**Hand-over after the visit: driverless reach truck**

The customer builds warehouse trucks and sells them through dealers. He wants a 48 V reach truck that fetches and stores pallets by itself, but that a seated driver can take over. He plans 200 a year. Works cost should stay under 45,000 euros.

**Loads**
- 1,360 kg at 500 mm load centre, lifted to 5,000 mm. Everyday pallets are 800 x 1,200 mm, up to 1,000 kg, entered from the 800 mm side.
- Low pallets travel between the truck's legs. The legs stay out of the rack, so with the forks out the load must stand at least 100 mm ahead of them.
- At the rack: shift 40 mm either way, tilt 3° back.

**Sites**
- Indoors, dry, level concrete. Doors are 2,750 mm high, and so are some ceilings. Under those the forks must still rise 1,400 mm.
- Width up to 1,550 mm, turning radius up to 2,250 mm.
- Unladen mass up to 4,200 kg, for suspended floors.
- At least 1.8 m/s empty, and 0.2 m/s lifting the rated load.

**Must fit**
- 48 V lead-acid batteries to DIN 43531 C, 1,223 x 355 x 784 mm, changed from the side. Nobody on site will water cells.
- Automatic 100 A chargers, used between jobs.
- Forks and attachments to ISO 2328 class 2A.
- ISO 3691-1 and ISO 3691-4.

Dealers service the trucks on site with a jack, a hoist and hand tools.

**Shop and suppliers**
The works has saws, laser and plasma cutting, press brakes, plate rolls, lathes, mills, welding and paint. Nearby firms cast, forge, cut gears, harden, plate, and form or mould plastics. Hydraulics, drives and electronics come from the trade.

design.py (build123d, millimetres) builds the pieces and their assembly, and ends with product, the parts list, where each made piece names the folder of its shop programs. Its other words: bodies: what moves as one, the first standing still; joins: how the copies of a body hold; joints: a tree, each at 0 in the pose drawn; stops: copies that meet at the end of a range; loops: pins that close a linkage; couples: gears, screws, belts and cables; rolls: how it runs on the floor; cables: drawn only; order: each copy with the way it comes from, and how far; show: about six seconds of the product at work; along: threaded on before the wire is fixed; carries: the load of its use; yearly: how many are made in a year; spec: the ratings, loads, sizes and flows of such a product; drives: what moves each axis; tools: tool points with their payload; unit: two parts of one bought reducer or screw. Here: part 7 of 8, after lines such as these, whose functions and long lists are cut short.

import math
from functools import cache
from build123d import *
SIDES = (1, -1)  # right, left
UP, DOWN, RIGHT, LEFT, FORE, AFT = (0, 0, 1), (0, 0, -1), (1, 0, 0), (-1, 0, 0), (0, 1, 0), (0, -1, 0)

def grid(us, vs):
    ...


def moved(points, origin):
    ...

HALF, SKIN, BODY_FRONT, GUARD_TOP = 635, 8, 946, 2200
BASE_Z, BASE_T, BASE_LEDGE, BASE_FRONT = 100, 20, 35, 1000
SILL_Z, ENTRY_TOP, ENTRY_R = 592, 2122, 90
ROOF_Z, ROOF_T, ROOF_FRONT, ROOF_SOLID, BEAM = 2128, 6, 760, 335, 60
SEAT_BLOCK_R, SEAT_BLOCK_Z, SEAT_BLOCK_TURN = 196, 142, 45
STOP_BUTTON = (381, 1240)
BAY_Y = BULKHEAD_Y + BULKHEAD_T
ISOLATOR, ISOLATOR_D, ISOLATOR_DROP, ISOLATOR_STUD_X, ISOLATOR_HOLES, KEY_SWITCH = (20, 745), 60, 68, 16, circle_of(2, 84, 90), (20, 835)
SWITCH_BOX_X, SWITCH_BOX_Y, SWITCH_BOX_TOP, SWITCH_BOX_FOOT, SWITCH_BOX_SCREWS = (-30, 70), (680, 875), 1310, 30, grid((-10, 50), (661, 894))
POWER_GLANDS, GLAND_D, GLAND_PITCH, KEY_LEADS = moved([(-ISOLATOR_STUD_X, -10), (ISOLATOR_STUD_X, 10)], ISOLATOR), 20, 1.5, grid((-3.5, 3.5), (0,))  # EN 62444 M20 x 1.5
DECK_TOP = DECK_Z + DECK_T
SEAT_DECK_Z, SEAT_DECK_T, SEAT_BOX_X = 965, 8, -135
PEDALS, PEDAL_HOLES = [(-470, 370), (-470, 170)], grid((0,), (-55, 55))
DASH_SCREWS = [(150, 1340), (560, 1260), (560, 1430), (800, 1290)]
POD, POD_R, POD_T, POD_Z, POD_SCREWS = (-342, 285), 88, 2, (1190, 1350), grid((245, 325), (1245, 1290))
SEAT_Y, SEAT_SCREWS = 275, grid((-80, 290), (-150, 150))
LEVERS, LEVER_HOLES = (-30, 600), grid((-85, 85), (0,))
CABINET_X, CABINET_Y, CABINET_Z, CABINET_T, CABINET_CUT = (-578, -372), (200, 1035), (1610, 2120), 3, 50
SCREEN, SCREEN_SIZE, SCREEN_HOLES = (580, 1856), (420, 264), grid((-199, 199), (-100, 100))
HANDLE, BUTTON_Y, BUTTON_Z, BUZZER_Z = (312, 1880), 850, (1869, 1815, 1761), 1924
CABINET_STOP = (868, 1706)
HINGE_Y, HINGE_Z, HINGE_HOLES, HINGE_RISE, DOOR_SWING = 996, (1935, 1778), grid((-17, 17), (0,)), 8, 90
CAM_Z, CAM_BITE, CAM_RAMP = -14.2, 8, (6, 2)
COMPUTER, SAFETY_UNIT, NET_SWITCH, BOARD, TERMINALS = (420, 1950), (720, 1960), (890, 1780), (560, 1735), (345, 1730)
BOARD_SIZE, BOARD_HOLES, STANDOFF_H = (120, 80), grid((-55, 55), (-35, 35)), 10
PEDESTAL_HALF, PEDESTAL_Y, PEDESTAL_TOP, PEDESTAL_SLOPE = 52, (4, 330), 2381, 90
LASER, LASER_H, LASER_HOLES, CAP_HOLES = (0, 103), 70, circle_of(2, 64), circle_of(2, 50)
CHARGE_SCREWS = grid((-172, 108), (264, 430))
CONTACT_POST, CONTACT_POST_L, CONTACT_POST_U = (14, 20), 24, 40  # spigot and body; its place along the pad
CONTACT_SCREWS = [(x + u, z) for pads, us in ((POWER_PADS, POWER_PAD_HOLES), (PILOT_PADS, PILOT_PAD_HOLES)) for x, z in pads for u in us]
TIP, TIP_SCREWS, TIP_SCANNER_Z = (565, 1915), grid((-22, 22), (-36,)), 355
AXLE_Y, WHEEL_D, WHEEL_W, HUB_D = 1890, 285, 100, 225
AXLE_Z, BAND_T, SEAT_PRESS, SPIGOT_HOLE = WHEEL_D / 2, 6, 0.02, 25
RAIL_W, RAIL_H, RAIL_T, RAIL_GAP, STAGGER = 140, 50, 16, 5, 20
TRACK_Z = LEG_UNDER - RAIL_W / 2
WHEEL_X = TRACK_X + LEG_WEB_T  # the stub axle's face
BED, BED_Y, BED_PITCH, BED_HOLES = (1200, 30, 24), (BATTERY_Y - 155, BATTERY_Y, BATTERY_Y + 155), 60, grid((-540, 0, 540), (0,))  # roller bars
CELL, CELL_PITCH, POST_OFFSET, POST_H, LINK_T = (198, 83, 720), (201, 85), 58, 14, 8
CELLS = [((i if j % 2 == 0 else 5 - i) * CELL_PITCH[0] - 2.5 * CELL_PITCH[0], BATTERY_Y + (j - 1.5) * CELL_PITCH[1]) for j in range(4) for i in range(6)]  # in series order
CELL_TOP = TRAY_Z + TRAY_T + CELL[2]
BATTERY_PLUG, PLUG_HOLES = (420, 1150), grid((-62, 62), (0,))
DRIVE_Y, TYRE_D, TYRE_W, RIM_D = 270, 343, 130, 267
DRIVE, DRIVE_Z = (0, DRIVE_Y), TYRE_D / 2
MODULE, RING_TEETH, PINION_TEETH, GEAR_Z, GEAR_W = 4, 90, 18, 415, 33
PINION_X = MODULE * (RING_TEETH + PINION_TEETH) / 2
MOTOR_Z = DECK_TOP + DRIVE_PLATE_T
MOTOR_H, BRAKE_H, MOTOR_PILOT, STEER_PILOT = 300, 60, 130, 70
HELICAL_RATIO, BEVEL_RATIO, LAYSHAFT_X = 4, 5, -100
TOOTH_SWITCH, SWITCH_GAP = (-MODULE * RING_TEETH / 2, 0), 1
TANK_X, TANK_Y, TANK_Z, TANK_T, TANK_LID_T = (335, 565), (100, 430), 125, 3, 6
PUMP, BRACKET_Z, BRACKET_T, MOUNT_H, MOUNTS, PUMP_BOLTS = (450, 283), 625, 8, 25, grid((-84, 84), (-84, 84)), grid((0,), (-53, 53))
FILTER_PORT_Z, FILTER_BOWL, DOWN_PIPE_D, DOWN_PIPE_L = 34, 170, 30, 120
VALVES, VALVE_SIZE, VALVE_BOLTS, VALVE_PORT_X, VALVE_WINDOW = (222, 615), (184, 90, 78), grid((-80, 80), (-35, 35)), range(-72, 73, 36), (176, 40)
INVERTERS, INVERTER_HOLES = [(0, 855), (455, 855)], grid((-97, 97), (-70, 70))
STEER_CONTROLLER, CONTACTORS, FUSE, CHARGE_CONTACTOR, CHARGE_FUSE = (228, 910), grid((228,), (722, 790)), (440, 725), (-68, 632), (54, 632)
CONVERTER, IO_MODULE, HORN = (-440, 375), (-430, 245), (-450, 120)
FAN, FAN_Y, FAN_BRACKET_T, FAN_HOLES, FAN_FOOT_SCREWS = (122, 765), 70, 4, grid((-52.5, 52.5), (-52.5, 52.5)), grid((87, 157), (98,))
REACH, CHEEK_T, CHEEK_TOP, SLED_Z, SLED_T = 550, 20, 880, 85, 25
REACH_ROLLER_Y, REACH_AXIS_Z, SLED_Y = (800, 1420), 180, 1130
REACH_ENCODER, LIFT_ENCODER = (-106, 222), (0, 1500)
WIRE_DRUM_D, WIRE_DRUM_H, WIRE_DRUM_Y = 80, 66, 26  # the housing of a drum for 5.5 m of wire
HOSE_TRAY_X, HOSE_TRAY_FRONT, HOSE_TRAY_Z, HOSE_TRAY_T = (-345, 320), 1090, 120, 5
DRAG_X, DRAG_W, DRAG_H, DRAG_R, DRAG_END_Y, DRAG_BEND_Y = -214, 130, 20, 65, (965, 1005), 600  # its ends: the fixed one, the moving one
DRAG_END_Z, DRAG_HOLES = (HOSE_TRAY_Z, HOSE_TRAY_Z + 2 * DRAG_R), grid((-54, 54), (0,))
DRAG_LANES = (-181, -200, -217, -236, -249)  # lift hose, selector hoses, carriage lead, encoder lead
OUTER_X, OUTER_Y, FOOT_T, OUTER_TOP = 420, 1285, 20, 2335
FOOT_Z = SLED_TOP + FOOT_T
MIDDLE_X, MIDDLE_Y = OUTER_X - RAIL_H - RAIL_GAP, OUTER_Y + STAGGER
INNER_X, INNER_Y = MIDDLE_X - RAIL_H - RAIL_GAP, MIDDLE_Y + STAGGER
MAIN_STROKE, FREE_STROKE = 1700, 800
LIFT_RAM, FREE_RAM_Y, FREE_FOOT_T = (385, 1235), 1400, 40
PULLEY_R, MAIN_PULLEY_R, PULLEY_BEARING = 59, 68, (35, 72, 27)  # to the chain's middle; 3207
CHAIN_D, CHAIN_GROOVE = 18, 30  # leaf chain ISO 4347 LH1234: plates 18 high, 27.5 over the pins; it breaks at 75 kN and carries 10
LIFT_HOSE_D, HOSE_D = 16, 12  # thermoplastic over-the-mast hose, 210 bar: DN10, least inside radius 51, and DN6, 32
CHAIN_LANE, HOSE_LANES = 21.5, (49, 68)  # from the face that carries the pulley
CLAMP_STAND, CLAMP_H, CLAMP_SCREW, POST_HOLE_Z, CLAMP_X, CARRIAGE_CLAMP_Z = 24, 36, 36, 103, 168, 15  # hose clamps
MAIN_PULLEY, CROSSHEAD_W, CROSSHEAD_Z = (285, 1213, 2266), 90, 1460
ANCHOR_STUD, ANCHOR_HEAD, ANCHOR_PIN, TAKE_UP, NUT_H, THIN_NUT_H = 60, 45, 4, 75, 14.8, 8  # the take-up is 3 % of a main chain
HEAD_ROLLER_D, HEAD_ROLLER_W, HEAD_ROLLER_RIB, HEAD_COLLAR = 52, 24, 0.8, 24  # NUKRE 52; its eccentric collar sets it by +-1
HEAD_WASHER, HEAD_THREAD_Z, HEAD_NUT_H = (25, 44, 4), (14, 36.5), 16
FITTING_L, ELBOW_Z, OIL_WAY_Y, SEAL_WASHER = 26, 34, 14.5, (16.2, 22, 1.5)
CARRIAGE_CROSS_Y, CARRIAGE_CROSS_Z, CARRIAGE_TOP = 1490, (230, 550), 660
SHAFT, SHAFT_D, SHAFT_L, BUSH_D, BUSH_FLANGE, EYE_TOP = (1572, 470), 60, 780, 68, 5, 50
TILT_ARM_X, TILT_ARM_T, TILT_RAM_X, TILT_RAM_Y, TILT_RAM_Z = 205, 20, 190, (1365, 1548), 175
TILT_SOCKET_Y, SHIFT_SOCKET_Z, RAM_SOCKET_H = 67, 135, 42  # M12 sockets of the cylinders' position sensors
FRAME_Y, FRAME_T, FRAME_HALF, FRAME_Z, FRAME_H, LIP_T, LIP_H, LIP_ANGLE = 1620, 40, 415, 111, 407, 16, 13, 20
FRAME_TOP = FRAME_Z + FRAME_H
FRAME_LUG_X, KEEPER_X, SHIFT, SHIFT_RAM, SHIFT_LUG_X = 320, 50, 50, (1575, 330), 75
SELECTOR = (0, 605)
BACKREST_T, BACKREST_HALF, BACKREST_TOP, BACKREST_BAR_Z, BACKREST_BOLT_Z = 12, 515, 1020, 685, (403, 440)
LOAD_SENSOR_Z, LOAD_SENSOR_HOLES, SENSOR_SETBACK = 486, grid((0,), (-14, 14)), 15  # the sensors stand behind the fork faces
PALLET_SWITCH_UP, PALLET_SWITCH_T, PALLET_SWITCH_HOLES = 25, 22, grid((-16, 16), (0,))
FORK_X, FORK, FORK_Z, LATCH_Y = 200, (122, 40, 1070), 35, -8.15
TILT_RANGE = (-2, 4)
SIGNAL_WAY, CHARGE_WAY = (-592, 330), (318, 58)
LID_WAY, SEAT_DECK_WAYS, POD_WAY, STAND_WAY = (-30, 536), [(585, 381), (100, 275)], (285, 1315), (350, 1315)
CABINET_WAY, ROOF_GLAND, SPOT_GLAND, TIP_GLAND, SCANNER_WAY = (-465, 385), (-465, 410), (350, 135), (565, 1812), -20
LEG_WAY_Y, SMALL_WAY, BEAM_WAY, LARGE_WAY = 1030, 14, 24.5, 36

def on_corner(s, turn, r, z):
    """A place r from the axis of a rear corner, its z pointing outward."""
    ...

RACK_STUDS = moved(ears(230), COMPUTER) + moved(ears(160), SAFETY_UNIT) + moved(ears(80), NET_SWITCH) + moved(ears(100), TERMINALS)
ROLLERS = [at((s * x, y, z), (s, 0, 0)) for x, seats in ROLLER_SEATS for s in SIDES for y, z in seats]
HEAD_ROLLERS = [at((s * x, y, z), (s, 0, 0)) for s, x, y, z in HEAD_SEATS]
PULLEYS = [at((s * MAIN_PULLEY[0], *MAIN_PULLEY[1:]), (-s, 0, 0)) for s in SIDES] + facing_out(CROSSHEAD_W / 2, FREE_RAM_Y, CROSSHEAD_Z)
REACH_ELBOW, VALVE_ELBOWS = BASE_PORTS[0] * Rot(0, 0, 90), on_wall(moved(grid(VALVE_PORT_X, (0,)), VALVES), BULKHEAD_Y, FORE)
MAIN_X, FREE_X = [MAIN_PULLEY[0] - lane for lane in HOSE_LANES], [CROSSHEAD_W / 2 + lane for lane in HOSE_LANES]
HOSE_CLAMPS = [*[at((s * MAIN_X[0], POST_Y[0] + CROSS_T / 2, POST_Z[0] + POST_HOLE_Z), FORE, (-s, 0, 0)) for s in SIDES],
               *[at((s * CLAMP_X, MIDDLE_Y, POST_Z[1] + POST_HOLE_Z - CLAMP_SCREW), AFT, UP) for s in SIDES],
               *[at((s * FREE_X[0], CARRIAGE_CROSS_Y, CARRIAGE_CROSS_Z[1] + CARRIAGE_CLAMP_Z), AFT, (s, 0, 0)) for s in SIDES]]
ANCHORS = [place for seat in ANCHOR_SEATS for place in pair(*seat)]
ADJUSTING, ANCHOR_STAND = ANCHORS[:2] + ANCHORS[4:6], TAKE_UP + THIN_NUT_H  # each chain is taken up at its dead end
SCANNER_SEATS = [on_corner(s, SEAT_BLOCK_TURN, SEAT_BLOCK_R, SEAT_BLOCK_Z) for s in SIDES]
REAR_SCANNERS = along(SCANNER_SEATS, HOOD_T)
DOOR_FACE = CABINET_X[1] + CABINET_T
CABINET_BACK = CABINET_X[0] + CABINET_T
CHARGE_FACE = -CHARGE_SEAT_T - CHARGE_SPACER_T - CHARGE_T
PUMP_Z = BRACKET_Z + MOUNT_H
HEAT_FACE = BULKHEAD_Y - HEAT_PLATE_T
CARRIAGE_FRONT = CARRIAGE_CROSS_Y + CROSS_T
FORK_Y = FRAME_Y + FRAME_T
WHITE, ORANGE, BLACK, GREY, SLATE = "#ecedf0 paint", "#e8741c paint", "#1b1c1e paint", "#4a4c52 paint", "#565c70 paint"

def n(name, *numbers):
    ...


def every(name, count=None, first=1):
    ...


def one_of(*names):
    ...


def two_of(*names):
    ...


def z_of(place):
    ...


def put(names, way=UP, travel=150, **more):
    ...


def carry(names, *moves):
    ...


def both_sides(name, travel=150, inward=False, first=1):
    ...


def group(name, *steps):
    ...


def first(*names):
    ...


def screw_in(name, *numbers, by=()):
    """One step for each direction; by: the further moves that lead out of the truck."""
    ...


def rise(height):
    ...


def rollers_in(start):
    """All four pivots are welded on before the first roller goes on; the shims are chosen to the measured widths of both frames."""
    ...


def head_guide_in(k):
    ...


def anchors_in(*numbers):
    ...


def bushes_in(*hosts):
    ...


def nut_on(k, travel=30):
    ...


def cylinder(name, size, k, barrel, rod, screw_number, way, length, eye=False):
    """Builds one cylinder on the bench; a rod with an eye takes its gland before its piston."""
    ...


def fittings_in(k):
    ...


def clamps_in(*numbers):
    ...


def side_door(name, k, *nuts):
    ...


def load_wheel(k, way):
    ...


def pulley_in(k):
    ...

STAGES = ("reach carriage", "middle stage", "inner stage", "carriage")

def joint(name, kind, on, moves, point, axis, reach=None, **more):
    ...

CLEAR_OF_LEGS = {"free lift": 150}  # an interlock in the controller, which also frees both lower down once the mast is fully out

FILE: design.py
JOINTS = [
    joint("steering", "hinge", "chassis", "steered unit", (*DRIVE, GEAR_Z + GEAR_W + 23), UP, (-90, 90)),
    joint("traction", "hinge", "steered unit", "drive wheel", (*DRIVE, DRIVE_Z), LEFT),
    joint("layshaft", "hinge", "steered unit", "layshaft", (LAYSHAFT_X, DRIVE_Y, 320), UP),
    joint("traction rotor", "hinge", "steered unit", "traction rotor", (*DRIVE, 405), UP),  # it runs in the stator, which stands on the chassis on the same axis
    joint("steering pinion", "hinge", "chassis", "steering pinion", (PINION_X, DRIVE_Y, MOTOR_Z), UP),
    *[joint(f"{side} wheel", "hinge", "chassis", f"{side} wheel", (s * (WHEEL_X + 52), AXLE_Y, AXLE_Z), LEFT) for s, side in zip(SIDES, ("right", "left"))],
    joint("hand wheel", "hinge", "chassis", "hand wheel", (*POD, POD_Z[1]), UP, holds_by=["Steering sensor-1", "Steering wheel-1"]),
    joint("cabinet door", "hinge", "chassis", "cabinet door", (DOOR_FACE + HINGE_RISE, HINGE_Y, HINGE_Z[0]), UP, (0, DOOR_SWING), after={"door lock": 180}, holds_by="hand"),
    joint("door lock", "hinge", "cabinet door", "door lock", (DOOR_FACE, *HANDLE), RIGHT, holds_by=["Door handle-1", "Door lever-1"]),  # the lock's own end stops left out
    joint("reach", "slide", "chassis", "reach carriage", (0, 1100, TRACK_Z), FORE, (0, REACH)),
    joint("main lift", "slide", "reach carriage", "middle stage", (0, OUTER_Y + RAIL_W / 2, 400), UP, (0, MAIN_STROKE)),
    joint("inner lift", "slide", "middle stage", "inner stage", (0, MIDDLE_Y + RAIL_W / 2, 400), UP, (0, MAIN_STROKE)),
    joint("free lift", "slide", "inner stage", "crosshead", (0, FREE_RAM_Y, 1200), UP, (0, FREE_STROKE)),
    joint("carriage", "slide", "inner stage", "carriage", (0, INNER_Y + RAIL_W / 2, 400), UP, (0, 2 * FREE_STROKE)),
    joint("tilt", "hinge", "carriage", "tilt frame", (0, *SHAFT), RIGHT, TILT_RANGE, after=CLEAR_OF_LEGS),
    joint("side shift", "slide", "tilt frame", "fork frame", (0, *SHAFT), RIGHT, (-SHIFT, SHIFT), after=CLEAR_OF_LEGS),
    *[j for k, s in enumerate(SIDES, 1) for j in (joint(f"tilt barrel {k}", "hinge", "carriage", f"tilt barrel {k}", (s * TILT_RAM_X, TILT_RAM_Y[0], TILT_RAM_Z), RIGHT),
                                                  joint(f"tilt rod {k}", "slide", f"tilt barrel {k}", f"tilt rod {k}", (s * TILT_RAM_X, 1460, TILT_RAM_Z), FORE, (-12, 22)))],
    *[joint(f"pulley {k}", "hinge", "middle stage" if k < 3 else "crosshead", f"pulley {k}", (place * Pos(0, 0, CHAIN_LANE)).position, RIGHT) for k, place in enumerate(PULLEYS, 1)],
    *[joint(f"roller {k}", "hinge", STAGES[(k - 1) // 4], f"roller {k}", (place * Pos(0, 0, 20)).position, RIGHT) for k, place in enumerate(ROLLERS, 1)],
    *[joint(f"head roller {k}", "hinge", STAGES[(k - 1) // 2], f"head roller {k}", (place * Pos(0, 0, -HEAD_WASHER[2] - HEAD_ROLLER_W / 2)).position, RIGHT) for k, place in enumerate(HEAD_ROLLERS, 1)],
]

OUT_OF_CAB = ((0, 0, 700), (0, -900, 0))
ORDER = [
    first("Base plate-1"), put("Bulkhead-1"), put(two_of("Leg web")), put(two_of("Reach track")), put([*two_of("Reach lug"), "Hose tray-1"], FORE), put("Battery floor-1"), put(two_of("Battery guide")),
    put("Right shell-1", RIGHT), put("Left shell-1", LEFT), put("Step tread-1", RIGHT), put("Step wall-1"), put("Deck-1", UP, 1800), put("Rear apron-1", AFT), put(every("Floor pillar", 4)), put("Cover frame-1", AFT),
    put("Ledge-1", LEFT), put("Ledge-2", RIGHT), put("Ledge-3", LEFT), put("Front wall-1", FORE), *both_sides("Leg bottom"), *both_sides("Leg skin"), put(["Right leg top-1", "Left leg top-1"]),
    *both_sides("Post rib", inward=True), put("Roof plate-1"), put("Roof band-1", AFT), put(two_of("Roof side beam")), put(two_of("Roof cross beam")), put(every("Roof bar", 4)), put("Roof top-1"),
    *[put(f"Scanner seat-{k}", z_of(place)) for k, place in enumerate(SCANNER_SEATS, 1)],
    put("Hose liner-1", FORE, 20), put("Loop liner-1", AFT, 20), put("Deck liner-1", UP, 30), put("Beam sleeve-1", FORE, 70),
    *screw_in("Door pin", 1, 2, by=[(-200, 0, 0), *rise(800)]), *screw_in("Door pin", 3, 4, by=[(200, 0, 0), *rise(800)]),
    put(two_of("Beam plug"), FORE, 30), *bushes_in("Bulkhead-1", "Deck-1", "Roof top-1", "Leg bottom-2", "Right leg top-1", "Left leg top-1"), put(two_of("Anti-tip pad"), AFT, 300), *screw_in("Pad screw"), *load_wheel(1, RIGHT), *load_wheel(2, LEFT),
    cylinder("reach cylinder", "Small", 1, "Reach barrel-1", "Reach rod-1", 1, FORE, REACH + 150, eye=True), put("@reach cylinder", FORE, 500), carry("Base pin-1", (180, 0, 0), (0, 800, 0)), put("Pin nut-1", LEFT, 30),
    put("Draw-wire encoder-1", FORE, 500), *screw_in("Draw-wire screw", 1, 2), put("Drag end-1", UP, 100), *screw_in("Drag end screw", 1, 2),
    group("drive unit", first(*one_of("Gearbox housing", "Gearbox input", "Gearbox layshaft", "Gearbox output")), put("Ring gear-1"), put(one_of("Slewing inner ring", "Slewing outer ring")), *screw_in("Ring screw"),
          group("drive wheel", first("Drive rim-1"), put(one_of("Drive tyre", "Drive tyre band"), RIGHT)), put("@drive wheel", RIGHT, 200), *screw_in("Rim screw"), put("Drive plate-1"), *screw_in("Slewing screw"),
          put(one_of("Traction stator", "Traction rotor")), *screw_in("Motor screw"), put(one_of("Brake body", "Brake disc")), *screw_in("Brake screw"), put("Motor encoder-1"), *screw_in("Encoder screw"),
          put(one_of("Steering motor", "Steering shaft")), *screw_in("Steering screw"), put("Steering pinion-1", DOWN, 60), put("End washer-5", DOWN, 30), *screw_in("Pinion screw"), put("Tooth switch-1")),
    carry("@drive unit", *OUT_OF_CAB), *screw_in("Drive plate screw", by=rise(900)),
    group("power pack", first("Tank body-1"), put("Tank body-2", FORE), put(two_of("Tank end"), UP, 400), put("Tank lid-1"), put("Drain boss-1", DOWN), put("Drain plug-1", DOWN, 30), *bushes_in("Tank lid-1"), put("Pump bracket-1"), put("Return filter-1", UP, FILTER_BOWL + DOWN_PIPE_L + 30), put("Filler cap-1"), *screw_in("Filter screw"), put(every("Rubber mount", 4)),
          group("pump set", first("Pump motor-1"), put("Gear pump-1", DOWN), *screw_in("Pump screw")), put("@pump set"), *screw_in("Mount screw")),
    carry("@power pack", (0, 0, 900), (-300, 0, 0), (0, -700, 0)), *screw_in("Tank screw", by=rise(880)),
    put("Valve block-1", UP, 800), *screw_in("Valve screw", by=rise(800)), put(two_of("Large elbow") + every("Small elbow", 3), FORE, 60),
    group("controllers", first("Controller plate-1"), put([*two_of("Motor controller", "Main contactor"), *one_of("Steering controller", "Main fuse", "Charging contactor", "Charging fuse")], AFT), *screw_in("Controller screw")), put("@controllers", UP, 700), *screw_in("Controller plate screw", by=rise(600)),
    put(one_of("Converter", "Chassis module", "Horn"), UP, 900), *screw_in("Deck screw", by=rise(900)),
    group("fan", first("Fan bracket-1"), put("Fan-1", AFT), put("Fan guard-1", AFT), *screw_in("Fan screw")), put("@fan", UP, 900), *screw_in("Fan bracket screw", by=rise(900)),
    put("Battery plug-1"), *screw_in("Plug screw", by=rise(300)), put(every("Roller bar", len(BED_Y)), RIGHT, 1300), *screw_in("Roller bar screw", by=rise(900)),
    group("battery", first("Battery tray-1"), put("Battery tray-2", FORE), *both_sides("Battery end"), put(every("Cell", len(CELLS)), UP, 800), put(every("Cell link", len(CELLS) - 1)), put(every("Pole screw", 2 * len(CELLS) - 2), UP, 25)),
    put("@battery", RIGHT, 1300), *both_sides("Battery stop"), *screw_in("Battery stop screw"),

    *side_door("Battery strip", 1, 3, 4), *side_door("Battery strip", 2, 7, 8), *side_door("Battery door", 1, 1, 2), *side_door("Battery door", 2, 5, 6), *screw_in("Door screw"),
    group("floor", first("Floor plate-1"), *bushes_in("Floor plate-1")), put("@floor", UP, 800), *screw_in("Floor screw", by=rise(780)), put("Floor mat-1", UP, 800), put(two_of("Pedal"), UP, 750), *screw_in("Pedal screw", by=rise(780)),
    group("seat box", first("Seat deck-1"), put("Seat wall-1", DOWN), *bushes_in("Seat deck-1"), put("Seat-1"), *screw_in("Seat screw")), carry("@seat box", (0, 0, 100), (-100, 0, 0), (0, 0, 300)), *screw_in("Seat box screw"), *screw_in("Seat deck screw", by=rise(420)),
    carry("Kick panel-1", (0, 0, 110), (200, 0, 0), (0, -700, 0)), *screw_in("Kick panel screw", by=[(200, 0, 0), (0, -700, 0)]),
    put("Stop button-1", RIGHT), nut_on(1), put("Stop button-3", LEFT), nut_on(10), put("Side trim-1", UP, 480), *screw_in("Trim screw", by=rise(480)), put("Motor cover-1", AFT), *screw_in("Cover screw"),
    group("lid", first("Battery lid-1"), *bushes_in("Battery lid-1"), put([*two_of("Power gland"), "Key gland-1"], UP, 20)), carry("@lid", (0, 0, 80), (0, 500, 0)), *screw_in("Lid screw", 1, 2),
    group("switch box", first("Switch box-1"), put(two_of("Switch box side"), DOWN), put(two_of("Isolator nut"), DOWN, 10), put(one_of("Battery isolator", "Key switch")), *screw_in("Isolator screw"), nut_on(9, 110)),
    put("@switch box"), *screw_in("Switch box screw"),
    group("console", first("Console-1"), put(one_of("Console end", "Console vent"), DOWN, 200)), put("@console"), put("Lever unit-1"), *screw_in("Console screw"),
    group("stand", first("Cabinet stand-1"), put(every("Dash pillar", 4) + every("Pod spacer", 4), RIGHT), *bushes_in("Cabinet stand-1"),
          put("Dashboard-1", RIGHT, 250), put(every("Dash washer", len(DASH_SCREWS)), RIGHT, 20), *screw_in("Dash screw"),
          group("pod", first("Pod wall-1"), put("Pod top-1"), put("Pod back-1", LEFT), *bushes_in("Pod back-1"), put("Steering sensor-1", DOWN, 200), *screw_in("Steering sensor screw"), put("Steering wheel-1")),
          put("@pod", RIGHT), *screw_in("Pod screw")),
    carry("@stand", (0, 0, 30), (0, 1000, 0)), *screw_in("Lid screw", 3, 4),
    group("cabinet", first("Cabinet wrap-1"), put("Cabinet back-1", LEFT), group("cabinet front", first("Cabinet front-1"), put(n("Hinge nut", 3, 4), LEFT, 10)), put("@cabinet front", RIGHT),
          put("Cabinet floor-1", DOWN), put("Cabinet hanger-1", AFT), *bushes_in("Cabinet wrap-1"),
          put(every("Standoff", 4) + every("Rack stud", len(RACK_STUDS)), LEFT, 30),
          put(one_of("Computer", "Safety controller", "Network switch", "Terminal block", "Interface board"), RIGHT, 250), put(every("Rack nut", len(RACK_STUDS)), RIGHT, 15), *screw_in("Board screw")),
    put("@cabinet", RIGHT, 300), *screw_in("Shelf screw", by=[(0, 0, 80), (300, 0, 0)]), *screw_in("Cabinet screw"), put("Shelf sleeve-1", DOWN, 15), put("Grab bar-1", RIGHT), *screw_in("Grab bar screw"),
    group("cabinet door", first("Cabinet door-1"), put(two_of("Hinge nut") + every("Screen nut", 4), LEFT, 10), put(one_of("Touch screen", "Screen glass"), RIGHT), *screw_in("Screen screw"), put([*every("Push button", 3), "Buzzer-1", "Stop button-2"], RIGHT),
          put(one_of("Door handle", "Door lever"), RIGHT), *[nut_on(k) for k in (2, 3, 4, 5, 6, 8)], put("Door cam-1", LEFT, 30), *screw_in("Cam screw")),
    carry("@cabinet door", (0, CAM_BITE + 1, 0), (150, 0, 0)), *[put([f"Door hinge-{k}", f"Hinge leaf-{k}"], RIGHT) for k in (1, 2)], *screw_in("Hinge screw"),
    group("pedestal", first("Pedestal foot-1"), put("Pedestal wrap-1"), *both_sides("Pedestal side"), put("Status lamp-1", AFT), nut_on(7, 70), put("Navigation laser-1"), *screw_in("Laser screw"), put("Laser cap-1"), *screw_in("Cap screw")),
    put("@pedestal"), *screw_in("Pedestal screw"), put(one_of("Spot lamp", "Spot lens")), *screw_in("Lamp screw"), put("Aerial-1"),
    put(one_of("Bumper edge", "Bumper rail"), AFT, 1100), *screw_in("Bumper screw"), *[put(f"{part}-{k}", z_of(place)) for k, place in enumerate(REAR_SCANNERS, 1) for part in ("Rear hood", "Scanner")], *screw_in("Rear scanner screw"),
    *[step for k in (1, 2) for step in (group(f"tip {k}", first(f"Tip tray-{k}"), put(f"Tip hood-{k}"), put(f"Scanner-{k + 2}", FORE, 200), *screw_in("Tip scanner screw", 2 * k - 1, 2 * k)), put(f"@tip {k}"))], *screw_in("Tip tray screw"),
    put("Charging seat-1", AFT), put("Charging spacer-1", AFT),
    *[group(f"power pad {k}", first(f"Power contact-{k}"), put(f"Contact post-{k}", FORE, 20)) for k in (1, 2)],
    group("charging plate", first("Charging plate-1"), put("@power pad 1", AFT), put("@power pad 2", AFT), put(two_of("Pilot contact"), AFT), put(every("Contact washer", len(CONTACT_SCREWS)), FORE, 20), *screw_in("Contact screw"),
          put(every("Charging washer", 2, len(CHARGE_SCREWS) + 1), FORE, 20), *screw_in("Lug screw")),
    put("@charging plate", AFT), put(every("Charging washer", len(CHARGE_SCREWS)), AFT, 20), *screw_in("Charging screw"),
    group("reach carriage", first("Reach floor-1"), *both_sides("Reach cheek"), *both_sides("Cheek rib"), put("Reach tie-1"), put(two_of("Push plate")), put("Drag bracket-1", AFT), *rollers_in(1), put("Rating plate-1", RIGHT),
          put("Drag end-2"), *screw_in("Drag end screw", 3, 4)),
    put("@reach carriage", FORE, 1400), put("Push pin-1", RIGHT, 120), put("Pin nut-2", LEFT, 30), put(two_of("Reach stop"), FORE), *screw_in("Stop screw"),
    cylinder("right lift cylinder", "Small", 2, "Lift barrel-1", "Lift rod-1", 2, UP, MAIN_STROKE + 150), cylinder("left lift cylinder", "Small", 3, "Lift barrel-2", "Lift rod-2", 3, UP, MAIN_STROKE + 150),
    group("outer mast", first("Mast foot-1"), put(two_of("Outer rail")), put(two_of("Outer tie"), AFT, 200), *both_sides("Mast hanger"), put(two_of("Rail guard"), FORE), put(n("Head pad", 1, 2), RIGHT), put(n("Head pad", 3, 4), LEFT),
          put(two_of("Head lug"), FORE), *both_sides("Head side"), put("Head brace-1", AFT), put(two_of("Clamp post")), *head_guide_in(1), *head_guide_in(2), *clamps_in(1, 2), *anchors_in(1, 2),
          put("@right lift cylinder", UP, 2300), put("@left lift cylinder", UP, 2300), *screw_in("Lift base screw"),
          *fittings_in(2), *fittings_in(3), put("Draw-wire encoder-2"), *screw_in("Draw-wire screw", 3, 4)),
    put("Lift manifold-1", UP, 900), *screw_in("Manifold screw"), put("@outer mast", UP, 850), *screw_in("Foot screw"), *screw_in("Hanger screw"),
    group("middle stage", first("Mast cap-1"), put(two_of("Pulley lug"), DOWN), *both_sides("Pulley axle", 30, True), put(one_of("Right stage rail", "Left stage rail"), DOWN), put(one_of("Middle cross", "Middle tie"), AFT),
          put(n("Head lug", 3, 4), FORE), *rollers_in(5), *head_guide_in(3), *head_guide_in(4)),
    put("@middle stage", UP, 2300), *screw_in("Rod screw"),
    cylinder("free-lift cylinder", "Large", 1, "Free-lift barrel-1", "Free-lift rod-1", 4, UP, FREE_STROKE + 150),
    group("inner stage", first("Foot cross-1"), put(["Right stage rail-2", "Left stage rail-2"], FORE), put(two_of("Inner cross"), AFT), put(two_of("Anchor lug"), AFT), put(one_of("Free-lift foot", "Free-lift clamp"), FORE),
          put(two_of("Foot gusset"), FORE), put(two_of("Foot channel end"), AFT), put("Foot channel-1", AFT), put(n("Clamp post", 3, 4)), *rollers_in(9), *clamps_in(3, 4), *anchors_in(3, 4, 5, 6), put("@free-lift cylinder", UP, 850), *screw_in("Free-lift screw"), *fittings_in(4)),
    put("@inner stage", UP, 2300), put(two_of("Stage stop")), *screw_in("Stage stop screw"),
    group("carriage", first("Carriage cross-1"), *both_sides("Carriage side"), put("Carriage cross-2", FORE), put(two_of("Carriage lug", "Tilt cheek"), AFT), *rollers_in(13), *both_sides("Bush", 40, True), put(two_of("Grease nipple"), UP, 20), *anchors_in(7, 8), *clamps_in(5, 6),
          put("Selector valve-1", FORE), *screw_in("Selector screw"),
          group("fork frame", first("Fork bar-2"), put(every("Frame upright", 4)), put("Fork bar-1"), put([*two_of("Frame lug", "Keeper"), "Shift lug-1"], AFT), *both_sides("Bush", 40, first=3), put(n("Grease nipple", 3, 4), UP, 20),
                group("tilt frame", first("Tilt beam-1"), put(two_of("Tilt arm", "Tilt lug"), AFT), put("Wear strip-1", FORE), *screw_in("Wear strip screw")), put("@tilt frame", DOWN, 450),
                put(one_of("Shift barrel", "Shift rod"), AFT), *screw_in("Shift screw")),
          put("@fork frame", FORE), put("Tilt shaft-1", RIGHT, 850), *screw_in("Arm screw"),
          *[put([f"Tilt barrel-{k}", f"Tilt rod-{k}"], DOWN) for k in (1, 2)], *both_sides("Barrel pin", 125, True), *both_sides("Rod pin", 72),
          *both_sides("Fork", 250), put(two_of("Fork latch"), UP, 50), put("Pallet switch-1", FORE), *screw_in("Pallet switch screw")),
    put("@carriage", UP, 2400), put(two_of("Carriage stop"), FORE), *screw_in("Carriage stop screw"),
    group("crosshead", first("Crosshead-1"), *both_sides("Pulley axle", 30, first=3)), put("@crosshead"), *screw_in("Crosshead screw"), *[step for k in range(1, 5) for step in pulley_in(k)], put("Chain guard-1"), *screw_in("Chain guard screw"),
    group("backrest", first("Backrest hoop-1"), put("Backrest rail-1", FORE), put(every("Backrest bar", 4), FORE), put("Pallet camera-1", FORE), *screw_in("Camera screw")), put("@backrest", UP, 300), *screw_in("Backrest screw"),
    put("Load sensor-1", RIGHT), *screw_in("Load sensor screw"),
]


def line(d, finish, *stops):
    """A cable, hose or chain through these corners, bent as widely as they let it, up to its radius in BEND (five diameters if it has none there) or a corner's fourth number; a name says which body carries what follows."""
    body, corners, through = "chassis", [], []
    for stop in stops:
        body, corners = (stop, corners) if isinstance(stop, str) else (body, [*corners, (body, Vector(tuple(stop)[:3]), (*stop, BEND.get(d, 5 * d))[3])])
    legs = [b[1] - a[1] for a, b in zip(corners, corners[1:])]
    turns = [0, *[math.tan(math.radians(a.get_angle(b)) / 2) for a, b in zip(legs, legs[1:])], 0]
    for k, (body, p, widest) in enumerate(corners):
        near = [j for j in (k - 1, k) if 0 <= j < len(legs)]
        r = min(widest, *[(legs[j].length - 0.5) / (turns[j] + turns[j + 1] + 1e-6) for j in near])
        for j in near if turns[k] > 1e-3 else near[:1]:
            way = legs[j].normalized()
            through.append([body, [round(v, 1) for v in p + way * (r * turns[k] * (1 if j == k else -1))], [round(v, 3) for v in way]])
    return {"d": d, "finish": finish, "through": through}


BEND = {LIFT_HOSE_D: 59, HOSE_D: 59, 14: 44, 10: 34, 8: 26, 7: 22, 6: 19, 5: 16}
RED, BLUE, DARK, PALE, LIGHT = "#b02020 plastic", "#20388c plastic", "black rubber", "#3c3e43 plastic", "#d4d4d0 plastic"


def over(x, y, z, r):
    return (x, y - r, z + r, r), (x, y + r, z + r, r)


def chain(k, low, sheave, high, y, z, r):
    start, end = (ANCHORS[j].position + Vector(0, 0, stand + ANCHOR_HEAD) for j, stand in ((k, ANCHOR_STAND), (k + 2, 0)))
    return line(CHAIN_D, "blackened steel", low, start, sheave, *over(start.X, y, z, r), high, end)


def valve_hose(k, z):
    """From one of the valve block's elbows, down behind the battery."""
    end = elbow_end(VALVE_ELBOWS[k])
    return end, (end.X, end.Y, end.Z - 60), (end.X, BAY_Y + 11, 420), (end.X, BAY_Y + 11, z)


def drag_loop(x, past=0):
    """Through the energy chain, from its fixed end to its moving one; its bend rolls along the tray at half the reach's speed."""
    (low, high), y = DRAG_Z, DRAG_BEND_Y - DRAG_R
    return (x, DRAG_END_Y[0] - past, low), (x, y, low, DRAG_R), (x, y, high, DRAG_R), "reach carriage", (x, DRAG_END_Y[1] - past, high)


def on_tray(x, y, lane):
    """Forward along the hose tray, and round into a lane of the energy chain."""
    return (x, y, DRAG_Z[0]), (DRAG_LANES[lane], y, DRAG_Z[0]), *drag_loop(DRAG_LANES[lane])


def up_the_mast(x, z):
    """From the reach carriage through a clamp and over a main pulley, down to the inner stage."""
    clamp = HOSE_CLAMPS[0].position
    return (x, clamp.Y + CLAMP_STAND, z), (x, clamp.Y + CLAMP_STAND, clamp.Z + 20), "middle stage", (x, MAIN_PULLEY[1] - MAIN_PULLEY_R, MAIN_PULLEY[2] - 100), *over(x, *MAIN_PULLEY[1:], MAIN_PULLEY_R), "inner stage"


def to_carriage(s, lane):
    """On from a main pulley over a free-lift pulley, to the selector valve."""
    x, inward, z, y = s * (MAIN_PULLEY[0] - lane), s * (CROSSHEAD_W / 2 + lane), HOSE_CLAMPS[2].position.Z + lane - HOSE_LANES[0], MAIN_PULLEY[1] + MAIN_PULLEY_R
    return ((x, y, z), (inward, y, z), (inward, FREE_RAM_Y - PULLEY_R, 720), "crosshead", *over(inward, FREE_RAM_Y, CROSSHEAD_Z, PULLEY_R),
            "carriage", *[(inward, CARRIAGE_CROSS_Y - CLAMP_STAND, z) for z in (600, 530)], (inward, 1450, 410), (inward, 1534, 410))


def to_isolator(k):
    """Under the lid, and up through a gland to one of the isolator's studs."""
    x, y = POWER_GLANDS[k]
    return (x, y - 115, 1175), (x, y - 55, 1152), (x, y, 1152), (x, y, SWITCH_BOX_TOP - ISOLATOR_DROP)


def from_key_switch(k):
    """Down through the lid's gland, and behind the battery to the bulkhead's left way."""
    (x, y), under = moved(KEY_LEADS, KEY_SWITCH)[k], 1177 - 7 * k
    return (x, y, SWITCH_BOX_TOP - SKIN - 28), (x, y, under), (-511, y, under), (-511, 520 + 7 * k, under), (-511, 520 + 7 * k, 555 - 8 * k)


def elbow_end(place):
    return (place * Pos(0, -FITTING_L, ELBOW_Z)).position


def to_module(column, row, z):
    """Down onto one of the chassis module's sockets."""
    x, y = IO_MODULE[0] - 63 + 18 * column, IO_MODULE[1] + 26 * row
    return (x, y, z), (x, y, DECK_TOP + 36)


def from_below(lane, z):
    """Up through the deck's left way; eight lanes."""
    x, y = SIGNAL_WAY[0] + 8, SIGNAL_WAY[1] - 35 + 10 * lane
    return (x, y, z), (x, y, 548 + 3.5 * lane)


def to_cabinet(layer, y, z):
    """Up the shaft behind the kick panel, through the stand's window and the shelf's sleeve; two layers."""
    shaft, across, rise_x = -598 - 14 * layer, 1529 + 14 * layer, CABINET_WAY[0] + 6 - 12 * layer
    return (shaft, y, 1400), (shaft, y, across), (rise_x, y, across), (rise_x, y, z)


def to_safety_unit(y, z):
    """Up into the safety controller's socket."""
    return (SOCKET_X, y, z), (SOCKET_X, y, SAFETY_UNIT[1] - 60)


def to_roof(u, v):
    """From the cabinet up through its gland and the roof's cross beam."""
    x, y, z = ROOF_GLAND[0] + u, ROOF_GLAND[1] + v, ROOF_Z + ROOF_T + BEAM / 2 + v
    return (x, y, 2075 - v), (x, y, z), (x, 225 + 2 * u, z)


STUD_Y, STUD_Z, LUG_Y = HEAT_FACE - 62, INVERTERS[0][1] - 45, HEAT_FACE - 73  # the motor controllers' studs; a lug on the fuse or contactor
POSTS = [(CELLS[k][0] - POST_OFFSET, CELLS[k][1]) for k in (0, -1)]
BOARD_X, SOCKET_X, TERMINAL_X = CABINET_X[0] + STANDOFF_H + 7, CABINET_BACK + 17, CABINET_BACK + 40
DRAG_Z = [z + DRAG_H / 2 for z in DRAG_END_Z]
(CONTACTOR_X, FIRST_Z), (_, SECOND_Z) = CONTACTORS
VALVE_UNDER, POST_LUG_Y = VALVES[1] - VALVE_SIZE[1] / 2, CHARGE_FACE + CONTACT_POST_L + 5
DOOR_DEVICES = [*grid((BUTTON_Y,), (BUZZER_Z, *BUTTON_Z)), CABINET_STOP]
TIP_X, TIP_LEAD_Z = TIP_GLAND[0], TIP_SCANNER_Z + SCANNER_WAY
KEY_LINE_X = SEAT_BOX_X + 13  # the key line rises clear of the seat wall's lower edge
SHIFT_LOOP_Z, FORK_LOOP_Z = 790, 740  # the leads' slack: for the side shift, and for a fork in its outer notch as well
BACKREST_LEAD = (FRAME_Y - 7, BACKREST_BAR_Z - BACKREST_T / 2)  # the load sensor's lead is tied along the backrest's rail, ahead of the mast

# Rails: 48 V, 480 Ah from the battery through its plug, the hand isolator and the 400 A fuse; behind two contactors in series it feeds both motor controllers (450 A peak, 70 mm2)
#   and the steering controller (50 A). 24 V, 20 A from the converter, which lies ahead of the contactors and runs only with the key switch on, feeds the chassis module
#   and the cabinet's terminal block (7 A, 4 mm2); this has a fused way each for the computer, the safety controller, the network switch and the interface board.
#   The converter's lead starts with a 15 A in-line fuse; that fuse and all lugs, plugs and hose ferrules are drawn as part of their lead
# Key line, 48 V: the key switch takes it from the converter's fused input, and switches the converter's enable and the key input of all three controllers. Each charges its own capacitors
#   from there through its precharge resistor, which can't drive a motor or lift the brake; the safety controller closes the contactors only once all three report 90 % of the battery's voltage.
# Charging, 100 A: the pads are dead until the pilot pads find the charger and the chassis module closes the charging contactor, behind its 125 A fuse.
# Traction motor, its brake and fan (48 V), its encoder (the controller's own 12 V), seat switch: left motor controller. Pump motor: right motor controller. Steering motor, its encoder: steering controller.
# CAN with CANopen Safety: safety controller, computer, the trunk lead down to the chassis module, the three controllers, and the carriage's lead to the selector valve.
# Chassis module: valve block with its pressure sensor, horn, pedals, levers, tooth switch, draw-wire encoders; on two-channel safe inputs the right and the left stop button, bumper edge and scanners.
# Selector valve's inputs: pallet camera, pallet switch, load sensor, fork tip sensors, tilt and shift positions.
# Safety controller: the cabinet's stop button, push buttons, buzzer, hand wheel. Each of its two monitored outputs holds one contactor by a lead of its own, and reads back that one's mirror contact.
#   Either contactor cuts all three motors and the brake's supply, so that the brake closes; a welded one blocks the restart.
# Interface board: status and spot lamps only. Computer: screen, aerial, network switch, navigation laser.
CABLES = [
    *[chain(k, "reach carriage", "middle stage", "inner stage", *MAIN_PULLEY[1:], MAIN_PULLEY_R) for k in (0, 1)],
    *[chain(k, "inner stage", "crosshead", "carriage", FREE_RAM_Y, CROSSHEAD_Z, PULLEY_R) for k in (4, 5)],
    # Battery to plug, isolator, fuse, contactors and motor controllers
    *[line(14, colour, (x, y, CELL_TOP + POST_H), (x, y, BATTERY_PLUG[1]), (end, y, BATTERY_PLUG[1]), (end, BAY_Y + 36, BATTERY_PLUG[1])) for (x, y), colour, end in zip(POSTS, (RED, BLUE), (400, 440))],
    line(14, RED, (BATTERY_PLUG[0] - 50, 530, 1175), (POWER_GLANDS[0][0], 530, 1175), *to_isolator(0)),
    line(14, RED, *to_isolator(1)[::-1], (POWER_GLANDS[1][0], 556, 1175), (320, 556, 1175), (320, 532, 1100), (380, 532, 900),
         (380, 532, 643), (380, 440, 643), (FUSE[0] + 24, LUG_Y, 643), (FUSE[0] + 24, LUG_Y, FUSE[1])),
    line(14, RED, (FUSE[0] - 24, LUG_Y, FUSE[1]), (CONTACTOR_X + 24, LUG_Y, FIRST_Z)),
    line(14, RED, (CONTACTOR_X - 24, LUG_Y, FIRST_Z), (CONTACTOR_X - 24, LUG_Y, SECOND_Z)),
    line(14, RED, (CONTACTOR_X + 24, LUG_Y, SECOND_Z), (330, LUG_Y, SECOND_Z), (350, 414, 865), (487, 414, 865), (487, STUD_Y - 7, STUD_Z)),
    line(14, RED, (CONTACTOR_X + 24, LUG_Y + 2, SECOND_Z + 15), (CONTACTOR_X + 24, LUG_Y - 8, 862), (32, STUD_Y - 7, 860), (32, STUD_Y - 7, STUD_Z)),
    line(14, BLUE, (460, 532, 1115), (460, 532, 655), (460, 465, 655), (519, STUD_Y - 7, 700), (519, STUD_Y - 7, STUD_Z)),
    line(14, BLUE, (430, 532, 1115), (430, 532, 659), (430, 446, 659), (330, 450, 675), (64, 450, 675), (64, STUD_Y - 7, 750), (64, STUD_Y - 7, STUD_Z)),
    # Motor phases
    *[line(10, ORANGE, (x - 32, STUD_Y - 5, STUD_Z), (x - 32, STUD_Y - 5, 785), (x, 397, 750), (x, 397, MOTOR_Z + MOTOR_H - 93)) for x in (-32, 0, 32)],
    *[line(10, ORANGE, (x, STUD_Y - 5, STUD_Z), (x, 400, z), (PUMP[0] - 127, 400, z), *[(PUMP[0] - 127, PUMP[1] + v, high) for high in (z, PUMP_Z + 192)]) for x, v, z in ((391, 32, 772), (423, 0, 759), (455, -32, 746))],
    line(6, RED, (243, 429, SECOND_Z), (239, 429, 838), (239, 473, 838), (239, 473, 865)),
    line(6, BLUE, (64, 433, STUD_Z + 9), (64, 433, 840), (217, 430, 840), (217, 473, 840), (217, 473, 865)),
    line(8, ORANGE, (228, 473, 865), (228, 473, 834), (228, 380, 834), (PINION_X, 380, 705), (PINION_X, DRIVE_Y + 76, 705)),
    # Charging contacts
    line(10, RED, (-10, POST_LUG_Y, 394), (-22, POST_LUG_Y, 358), (-22, 42, 358), *[(CHARGE_WAY[0] - 7, CHARGE_WAY[1], z) for z in (358, 598)], (311, 300, 598), (311, 385, 570), (CHARGE_CONTACTOR[0] - 24, 385, 566), (CHARGE_CONTACTOR[0] - 24, LUG_Y + 2, CHARGE_CONTACTOR[1])),
    line(10, RED, (CHARGE_CONTACTOR[0] + 24, LUG_Y + 2, CHARGE_CONTACTOR[1]), (CHARGE_FUSE[0] - 24, LUG_Y + 2, CHARGE_FUSE[1])),
    line(10, RED, (CHARGE_FUSE[0] + 24, LUG_Y + 2, CHARGE_FUSE[1]), (120, LUG_Y, 675), (CONTACTOR_X + 24, LUG_Y, 675), (CONTACTOR_X + 24, LUG_Y + 2, FIRST_Z - 8)),
    line(5, DARK, (CHARGE_CONTACTOR[0], 446, CHARGE_CONTACTOR[1] - 30), (CHARGE_CONTACTOR[0], 446, 581), (-330, 400, 570), *to_module(6, 0, 570)),
    line(10, BLUE, (-10, POST_LUG_Y, 300), (-22, POST_LUG_Y, 336), (-22, 42, 336), *[(CHARGE_WAY[0] + 7, CHARGE_WAY[1], z) for z in (336, 612)], (314, 150, 612), (314, 398, 612), (314, 398, 700), (533, 398, 700), (532, STUD_Y + 4, STUD_Z)),
    line(5, PALE, (6, -19.5, 347), (-36, -19.5, 347), (-36, 52, 347), (-290, 68, 347), (-290, 190, 410), (-550, 335, 410), *from_below(4, 410), *to_module(0, 0, 544)),
    line(5, PALE, (-102, -19.5, 347), (-46, -19.5, 347), (-46, 45, 347), (-300, 58, 347), (-300, 200, 400), (-560, 295, 400), *from_below(0, 400), *to_module(0, -1, 548)),
    # Converter, key switch and key line
    line(5, RED, (CONTACTOR_X + 24, LUG_Y + 11, FIRST_Z + 8), (CONTACTOR_X + 24, LUG_Y + 11, 752), (235, 402, 752), (100, 402, 752), (100, 402, 560), (60, 462, 560), (-400, 462, 560), (-400, 410, 562), (-400, 410, DECK_TOP + 50)),
    line(5, BLUE, (73, STUD_Y + 4, STUD_Z), (95, 425, STUD_Z), (84, 400, 760), (84, 400, 552), (50, 470, 552), (-440, 470, 560), (-440, 410, 562), (-440, 410, DECK_TOP + 50)),
    line(8, DARK, (-440, 345, DECK_TOP + 50), (-440, 345, 568), *to_module(3, 1, 568)),
    line(5, DARK, *from_key_switch(0), (-511, 475, 555), (-505, 450, 528), (-505, CONVERTER[1] + 50, 528)),
    line(5, RED, *from_key_switch(1), (-511, 486, 547), (KEY_LINE_X, 486, 547), (KEY_LINE_X, 486, 586), (KEY_LINE_X, 472, 608), (KEY_LINE_X, 472, 925), (KEY_LINE_X, 405, 925), (-36, 405, 915), (-36, 424, 915)),
    line(5, RED, (36, 424, 915), (36, 407, 915), (440, 407, 915), (440, 424, 915)),
    line(5, RED, (418, 424, 894), (418, 407, 894), (326, 407, 882), (326, 466, 832), (253, 466, 832), (253, 466, 865)),
    # Drive compartment signals
    line(7, PALE, (-30, 424, 905), (-30, 400, 905), (-115, 400, 905), (-115, 400, 562), *to_module(7, 1, 562)),
    line(6, PALE, (32, 424, 905), (32, 400, 905), (120, 400, 905), (135, 473, 840), (206, 473, 840), (206, 473, 865)),
    line(6, PALE, (250, 473, 865), (250, 473, 840), (335, 473, 840), (335, 400, 905), (425, 400, 905), (425, 424, 905)),
    line(6, DARK, (0, DRIVE_Y + 76, 850), (0, 385, 850), (0, 385, 897), (0, 424, 897)),
    line(6, PALE, (15, DRIVE_Y + 33, 898), (15, 424, 898)),
    line(5, PALE, (100, SEAT_Y, SEAT_DECK_Z + 20), (100, SEAT_Y, 930), (-15, 380, 930), (-15, 400, 913), (-15, 424, 913)),
    line(5, PALE, (TOOTH_SWITCH[0], DRIVE_Y, MOTOR_Z + 18), (TOOTH_SWITCH[0], DRIVE_Y, 555), *to_module(7, 0, 555)),
    line(5, DARK, (FAN[0], 57, FAN[1] + 60), (FAN[0], 57, 925), (FAN[0], 360, 925), (22, 390, 914), (22, 424, 914)),
    line(8, PALE, (170, 450, VALVE_UNDER), (170, 450, 543), (-200, 425, 543), (-300, 370, 574), *to_module(6, 1, 574)),
    line(6, DARK, (HALF - SKIN - 28, *STOP_BUTTON), (580, *STOP_BUTTON), (585, STOP_BUTTON[0], 935), (520, 400, 935), (300, 400, 935), (150, STOP_BUTTON[0], 938), (-122, STOP_BUTTON[0], 938), (-122, STOP_BUTTON[0], 582), *to_module(5, 1, 582)),
    line(6, DARK, (-606, STOP_BUTTON[0], STOP_BUTTON[1] - 11), (-606, STOP_BUTTON[0], 1000), (-608, 391, 580), (-421, 391, 580), *to_module(4, 1, 580)),
    line(5, DARK, (*HORN, DECK_TOP + 50), (*HORN, 560), *to_module(3, -1, 560)),
    *[line(5, PALE, (x, y, SILL_Z), (x, y, 566), *to_module(2, row, 566)) for (x, y), row in zip(PEDALS, (1, -1))],
    line(6, PALE, (LEVERS[0], LEVERS[1] - 40, 1228), (*LID_WAY, 1228), (*LID_WAY, 1150), (-520, LID_WAY[1], 1150), (-520, LID_WAY[1], 555), (-520, 430, 555), (-500, 350, 578), *to_module(1, 1, 578)),
    # Scanners, bumper edge and reach encoder
    line(5, PALE, (REAR_SCANNERS[1] * Pos(0, SCANNER_WAY)).position, on_corner(-1, SEAT_BLOCK_TURN, 120, SEAT_BLOCK_Z + SCANNER_WAY).position, *from_below(1, SEAT_BLOCK_Z + SCANNER_WAY), *to_module(1, -1, 552)),
    # The right one's lead runs under the tank, up beside the charging leads and behind the fan
    line(5, PALE, (REAR_SCANNERS[0] * Pos(0, SCANNER_WAY)).position, on_corner(1, SEAT_BLOCK_TURN, 120, TANK_Z - 7).position, *[(CHARGE_WAY[0], CHARGE_WAY[1] + 11, z) for z in (TANK_Z - 7, 545)],
         (-290, 45, 545), *to_module(7, -1, 545)),
    line(6, PALE, (-TIP_X, TIP[1], TIP_LEAD_Z), (-TIP_X, TIP_GLAND[1], TIP_LEAD_Z), (-TIP_X, TIP_GLAND[1], 275), (-TIP_X, 1600, 275), (-584, 1400, 200), *from_below(7, 200), *to_module(0, 1, 572)),
    line(6, PALE, (TIP_X, TIP[1], TIP_LEAD_Z), (TIP_X, TIP_GLAND[1], TIP_LEAD_Z), (TIP_X, TIP_GLAND[1], 275), (TIP_X, 1600, 275), (580, 1400, 200), (580, 484, 200), (580, 484, 440), (-520, 484, 440), (-520, 355, 440),
         *from_below(6, 440), *to_module(1, 0, 569)),
    line(5, DARK, (-687, BASE_FRONT, 81), (-687, LEG_WAY_Y, 81), (-TIP_X, LEG_WAY_Y, 72), (-TIP_X, LEG_WAY_Y, 190), (-TIP_X, 345, 190), *from_below(5, 260), *to_module(2, 0, 565)),
    line(5, PALE, (REACH_ENCODER[0] - WIRE_DRUM_D / 2, 535, REACH_ENCODER[1] + WIRE_DRUM_Y), (-385, 535, 262), (-385, 315, 262), *from_below(2, 262), *to_module(4, -1, 555)),
    # Measuring wires: each encoder pays its own out from a sprung drum, by the reach's stroke and by the whole lift
    line(1.5, "steel", (REACH_ENCODER[0] - 18, BAY_Y + 70, REACH_ENCODER[1]), "reach carriage", (REACH_ENCODER[0] - 18, SLED_Y - HOSE_TRAY_T, REACH_ENCODER[1])),
    line(1.5, "steel", "reach carriage", (-18, LIFT_ENCODER[1], FOOT_Z + 70), "carriage", (-18, LIFT_ENCODER[1], CARRIAGE_CROSS_Z[0])),
    # Energy chain: its links are drawn as two side bands
    *[line(DRAG_H, "black plastic", *drag_loop(DRAG_X + x, 15)) for x, _ in DRAG_HOLES],
    # Mast signals
    line(6, PALE, *to_module(4, 0, 558)[::-1], *from_below(3, 289)[::-1], (-400, 325, 289), (-400, 560, 289), (-305, 620, DRAG_Z[0]), *on_tray(-305, 1005, 4), (DRAG_LANES[4], 1215, DRAG_Z[1]),
         (-100, 1262, 215), (-100, 1262, 134), (-100, 1470, 134), *[(x, LIFT_ENCODER[1] - WIRE_DRUM_Y, 165) for x in (-70, -WIRE_DRUM_D / 2)]),
    line(HOSE_D, PALE, *to_module(3, 0, 578)[::-1], (-520, 290, 578), (-600, 335, 578), (-600, 335, 279), (-415, 335, 279), (-415, 600, 279), (-322, 660, 190), (-322, 740, DRAG_Z[0]), *on_tray(-322, 1035, 3),
         *up_the_mast(-MAIN_X[0], DRAG_Z[1]), *to_carriage(-1, HOSE_LANES[0]), (-45, 1534, 520), (-45, 1528, SELECTOR[1] - 45)),
    line(6, PALE, "carriage", (20, 1535, SELECTOR[1] + 35), (20, 1535, SHIFT_LOOP_Z), "fork frame", (0, 1585, SHIFT_LOOP_Z), (0, 1585, 707), (0, FRAME_Y, 707)),
    line(6, DARK, "carriage", (80, 1540, SELECTOR[1] + 35), (80, 1540, SHIFT_LOOP_Z), "fork frame", (230, BACKREST_LEAD[0], SHIFT_LOOP_Z), (230, *BACKREST_LEAD), (440, *BACKREST_LEAD),
         (440, BACKREST_LEAD[0], LOAD_SENSOR_Z + 27)),
    line(5, DARK, "carriage", (0, CARRIAGE_FRONT + 46, 590), (0, 1585, 590), "fork frame", (0, FRAME_Y - 8, 555), (0, FRAME_Y - 8, 340), (0, FORK_Y + 6, 290), (0, FORK_Y + 6, FRAME_Z + PALLET_SWITCH_UP + 12)),
    *[line(5, DARK, "carriage", (s * 50, CARRIAGE_FRONT + 46, SELECTOR[1]), (s * 50, 1590, SELECTOR[1]), (s * 50, 1590, FORK_LOOP_Z),
           "fork frame", (s * (FORK_X - 25), 1600, FORK_LOOP_Z), (s * (FORK_X - 25), 1600, 600), (s * (FORK_X - 25), 1678, 600), (s * (FORK_X - 25), 1678, FRAME_TOP + 30)) for s in SIDES],

    # Position sensors of the tilt and side-shift cylinders
    *[line(5, PALE, "carriage", (s * 110, 1525, 578), (s * 150, 1525, 578), (s * 150, 1525, 395), f"tilt barrel {k}", *[(s * TILT_RAM_X, TILT_RAM_Y[0] + TILT_SOCKET_Y, z) for z in (395, TILT_RAM_Z + RAM_SOCKET_H)])
      for k, s in enumerate(SIDES, 1)],
    line(5, PALE, "carriage", (-20, 1527, SELECTOR[1] - 45), (-20, 1527, 410), "tilt frame", *[(SHIFT_SOCKET_Z - TILT_ARM_X, SHIFT_RAM[0], z) for z in (410, SHIFT_RAM[1] + RAM_SOCKET_H)]),
    # Cabinet: supply, CAN trunk, a lead to each contactor, hand wheel
    line(10, LIGHT, (CONVERTER[0] - 80, 405, 520), (-598, 405, 520), (-598, 405, 1280), *to_cabinet(0, 379, 1652), (-459, TERMINALS[0] - 15, 1652), (SOCKET_X, TERMINALS[0] - 15, 1652), (SOCKET_X, TERMINALS[0] - 15, TERMINALS[1] - 35)),
    line(8, LIGHT, (IO_MODULE[0] - 80, 268, 510), (-612, 268, 510), (-612, 268, 1000), *to_cabinet(1, 378, 1820), (SOCKET_X, 378, 1820), (SOCKET_X, 378, COMPUTER[1] - 95)),
    line(6, PALE, (SOCKET_X, 450, COMPUTER[1] - 95), (SOCKET_X, 450, 1830), (-525, 462, 1830), (-530, 695, 1855), *to_safety_unit(695, 1868)),
    *[line(6, LIGHT, (CONTACTOR_X - 40, y, z), (121, y, z), (121, y, 574), (-612, y, 574), (-612, y, 1000), *to_cabinet(1, lane, top), (-471, socket, top), *to_safety_unit(socket, 1840))
      for y, z, lane, top, socket in ((470, FIRST_Z + 18, 386, 1777, 705), (478, SECOND_Z - 20, 393, 1765, 714))],
    line(6, LIGHT, (POD[0] - 38, *POD_WAY), (-490, *POD_WAY), (-530, 342, STAND_WAY[1]), (-586, 342, STAND_WAY[1]), (-586, 390, 1470), (-586, 390, 1529), *to_cabinet(0, 390, 1753)[2:], (-459, 723, 1753), *to_safety_unit(723, 1840)),
    # Terminal block to computer, safety controller, network switch and interface board; the computer's signals to the board; Ethernet
    line(7, DARK, (SOCKET_X, 366, TERMINALS[1] + 25), (SOCKET_X, 366, COMPUTER[1] - 95)),
    line(5, DARK, (TERMINAL_X, 370, 1748), (-516, 370, 1748), (-516, 370, 1800), (-516, 686, 1800), *to_safety_unit(686, 1850)),
    line(5, DARK, (TERMINAL_X, 370, 1714), (-516, 370, 1714), (-516, 790, 1714), (-545, 820, 1745), (-545, NET_SWITCH[0] - 40, 1745)),
    line(5, DARK, (TERMINAL_X, 385, BOARD[1]), (-516, 385, BOARD[1]), (-516, 440, BOARD[1]), (BOARD_X, 470, BOARD[1]), (BOARD_X, BOARD[0] - 59, BOARD[1])),
    line(7, DARK, (BOARD_X - 2, 530, BOARD[1] + 39), (BOARD_X - 2, 530, 1800), (BOARD_X - 2, 465, 1822), (BOARD_X - 2, 465, 1855)),
    line(6, BLUE, (-558, 428, 1855), (-558, 428, 1800), (-530, 428, 1660), (-558, 880, 1660), (-558, 880, 1720)),
    line(6, BLUE, (-558, 732, 1900), (-558, 732, 1680), (-540, 898, 1680), (-558, 898, 1720)),
    # The door's two leads hang in loops by the hinge; each button has cores of its own in the one that passes them
    line(8, DARK, "cabinet door", (DOOR_FACE - 45, 740, SCREEN[1]), (-448, 740, SCREEN[1]), (-448, 905, SCREEN[1]), "chassis", (-448, 905, 1650), (-505, 905, 1650), (-505, 480, 1650), (-470, 480, 1920), (-500, 480, 1920)),
    *[line(5, DARK, "cabinet door", (DOOR_FACE - 38, *a), (DOOR_FACE - 38, *b)) for a, b in zip(DOOR_DEVICES, DOOR_DEVICES[1:])],
    line(8, DARK, "cabinet door", (DOOR_FACE - 36, *DOOR_DEVICES[0]), (-434, *DOOR_DEVICES[0]), (-434, 930, BUZZER_Z), "chassis", (-434, 930, 1690), (-495, 930, 1690), (-495, 930, 1990), (-495, 800, 1990)),
    # Roof
    line(5, BLUE, (-530, 330, 2035), (-530, 330, 2079), *to_roof(-4, -4), (*LASER, 2160), (*LASER, PEDESTAL_TOP)),
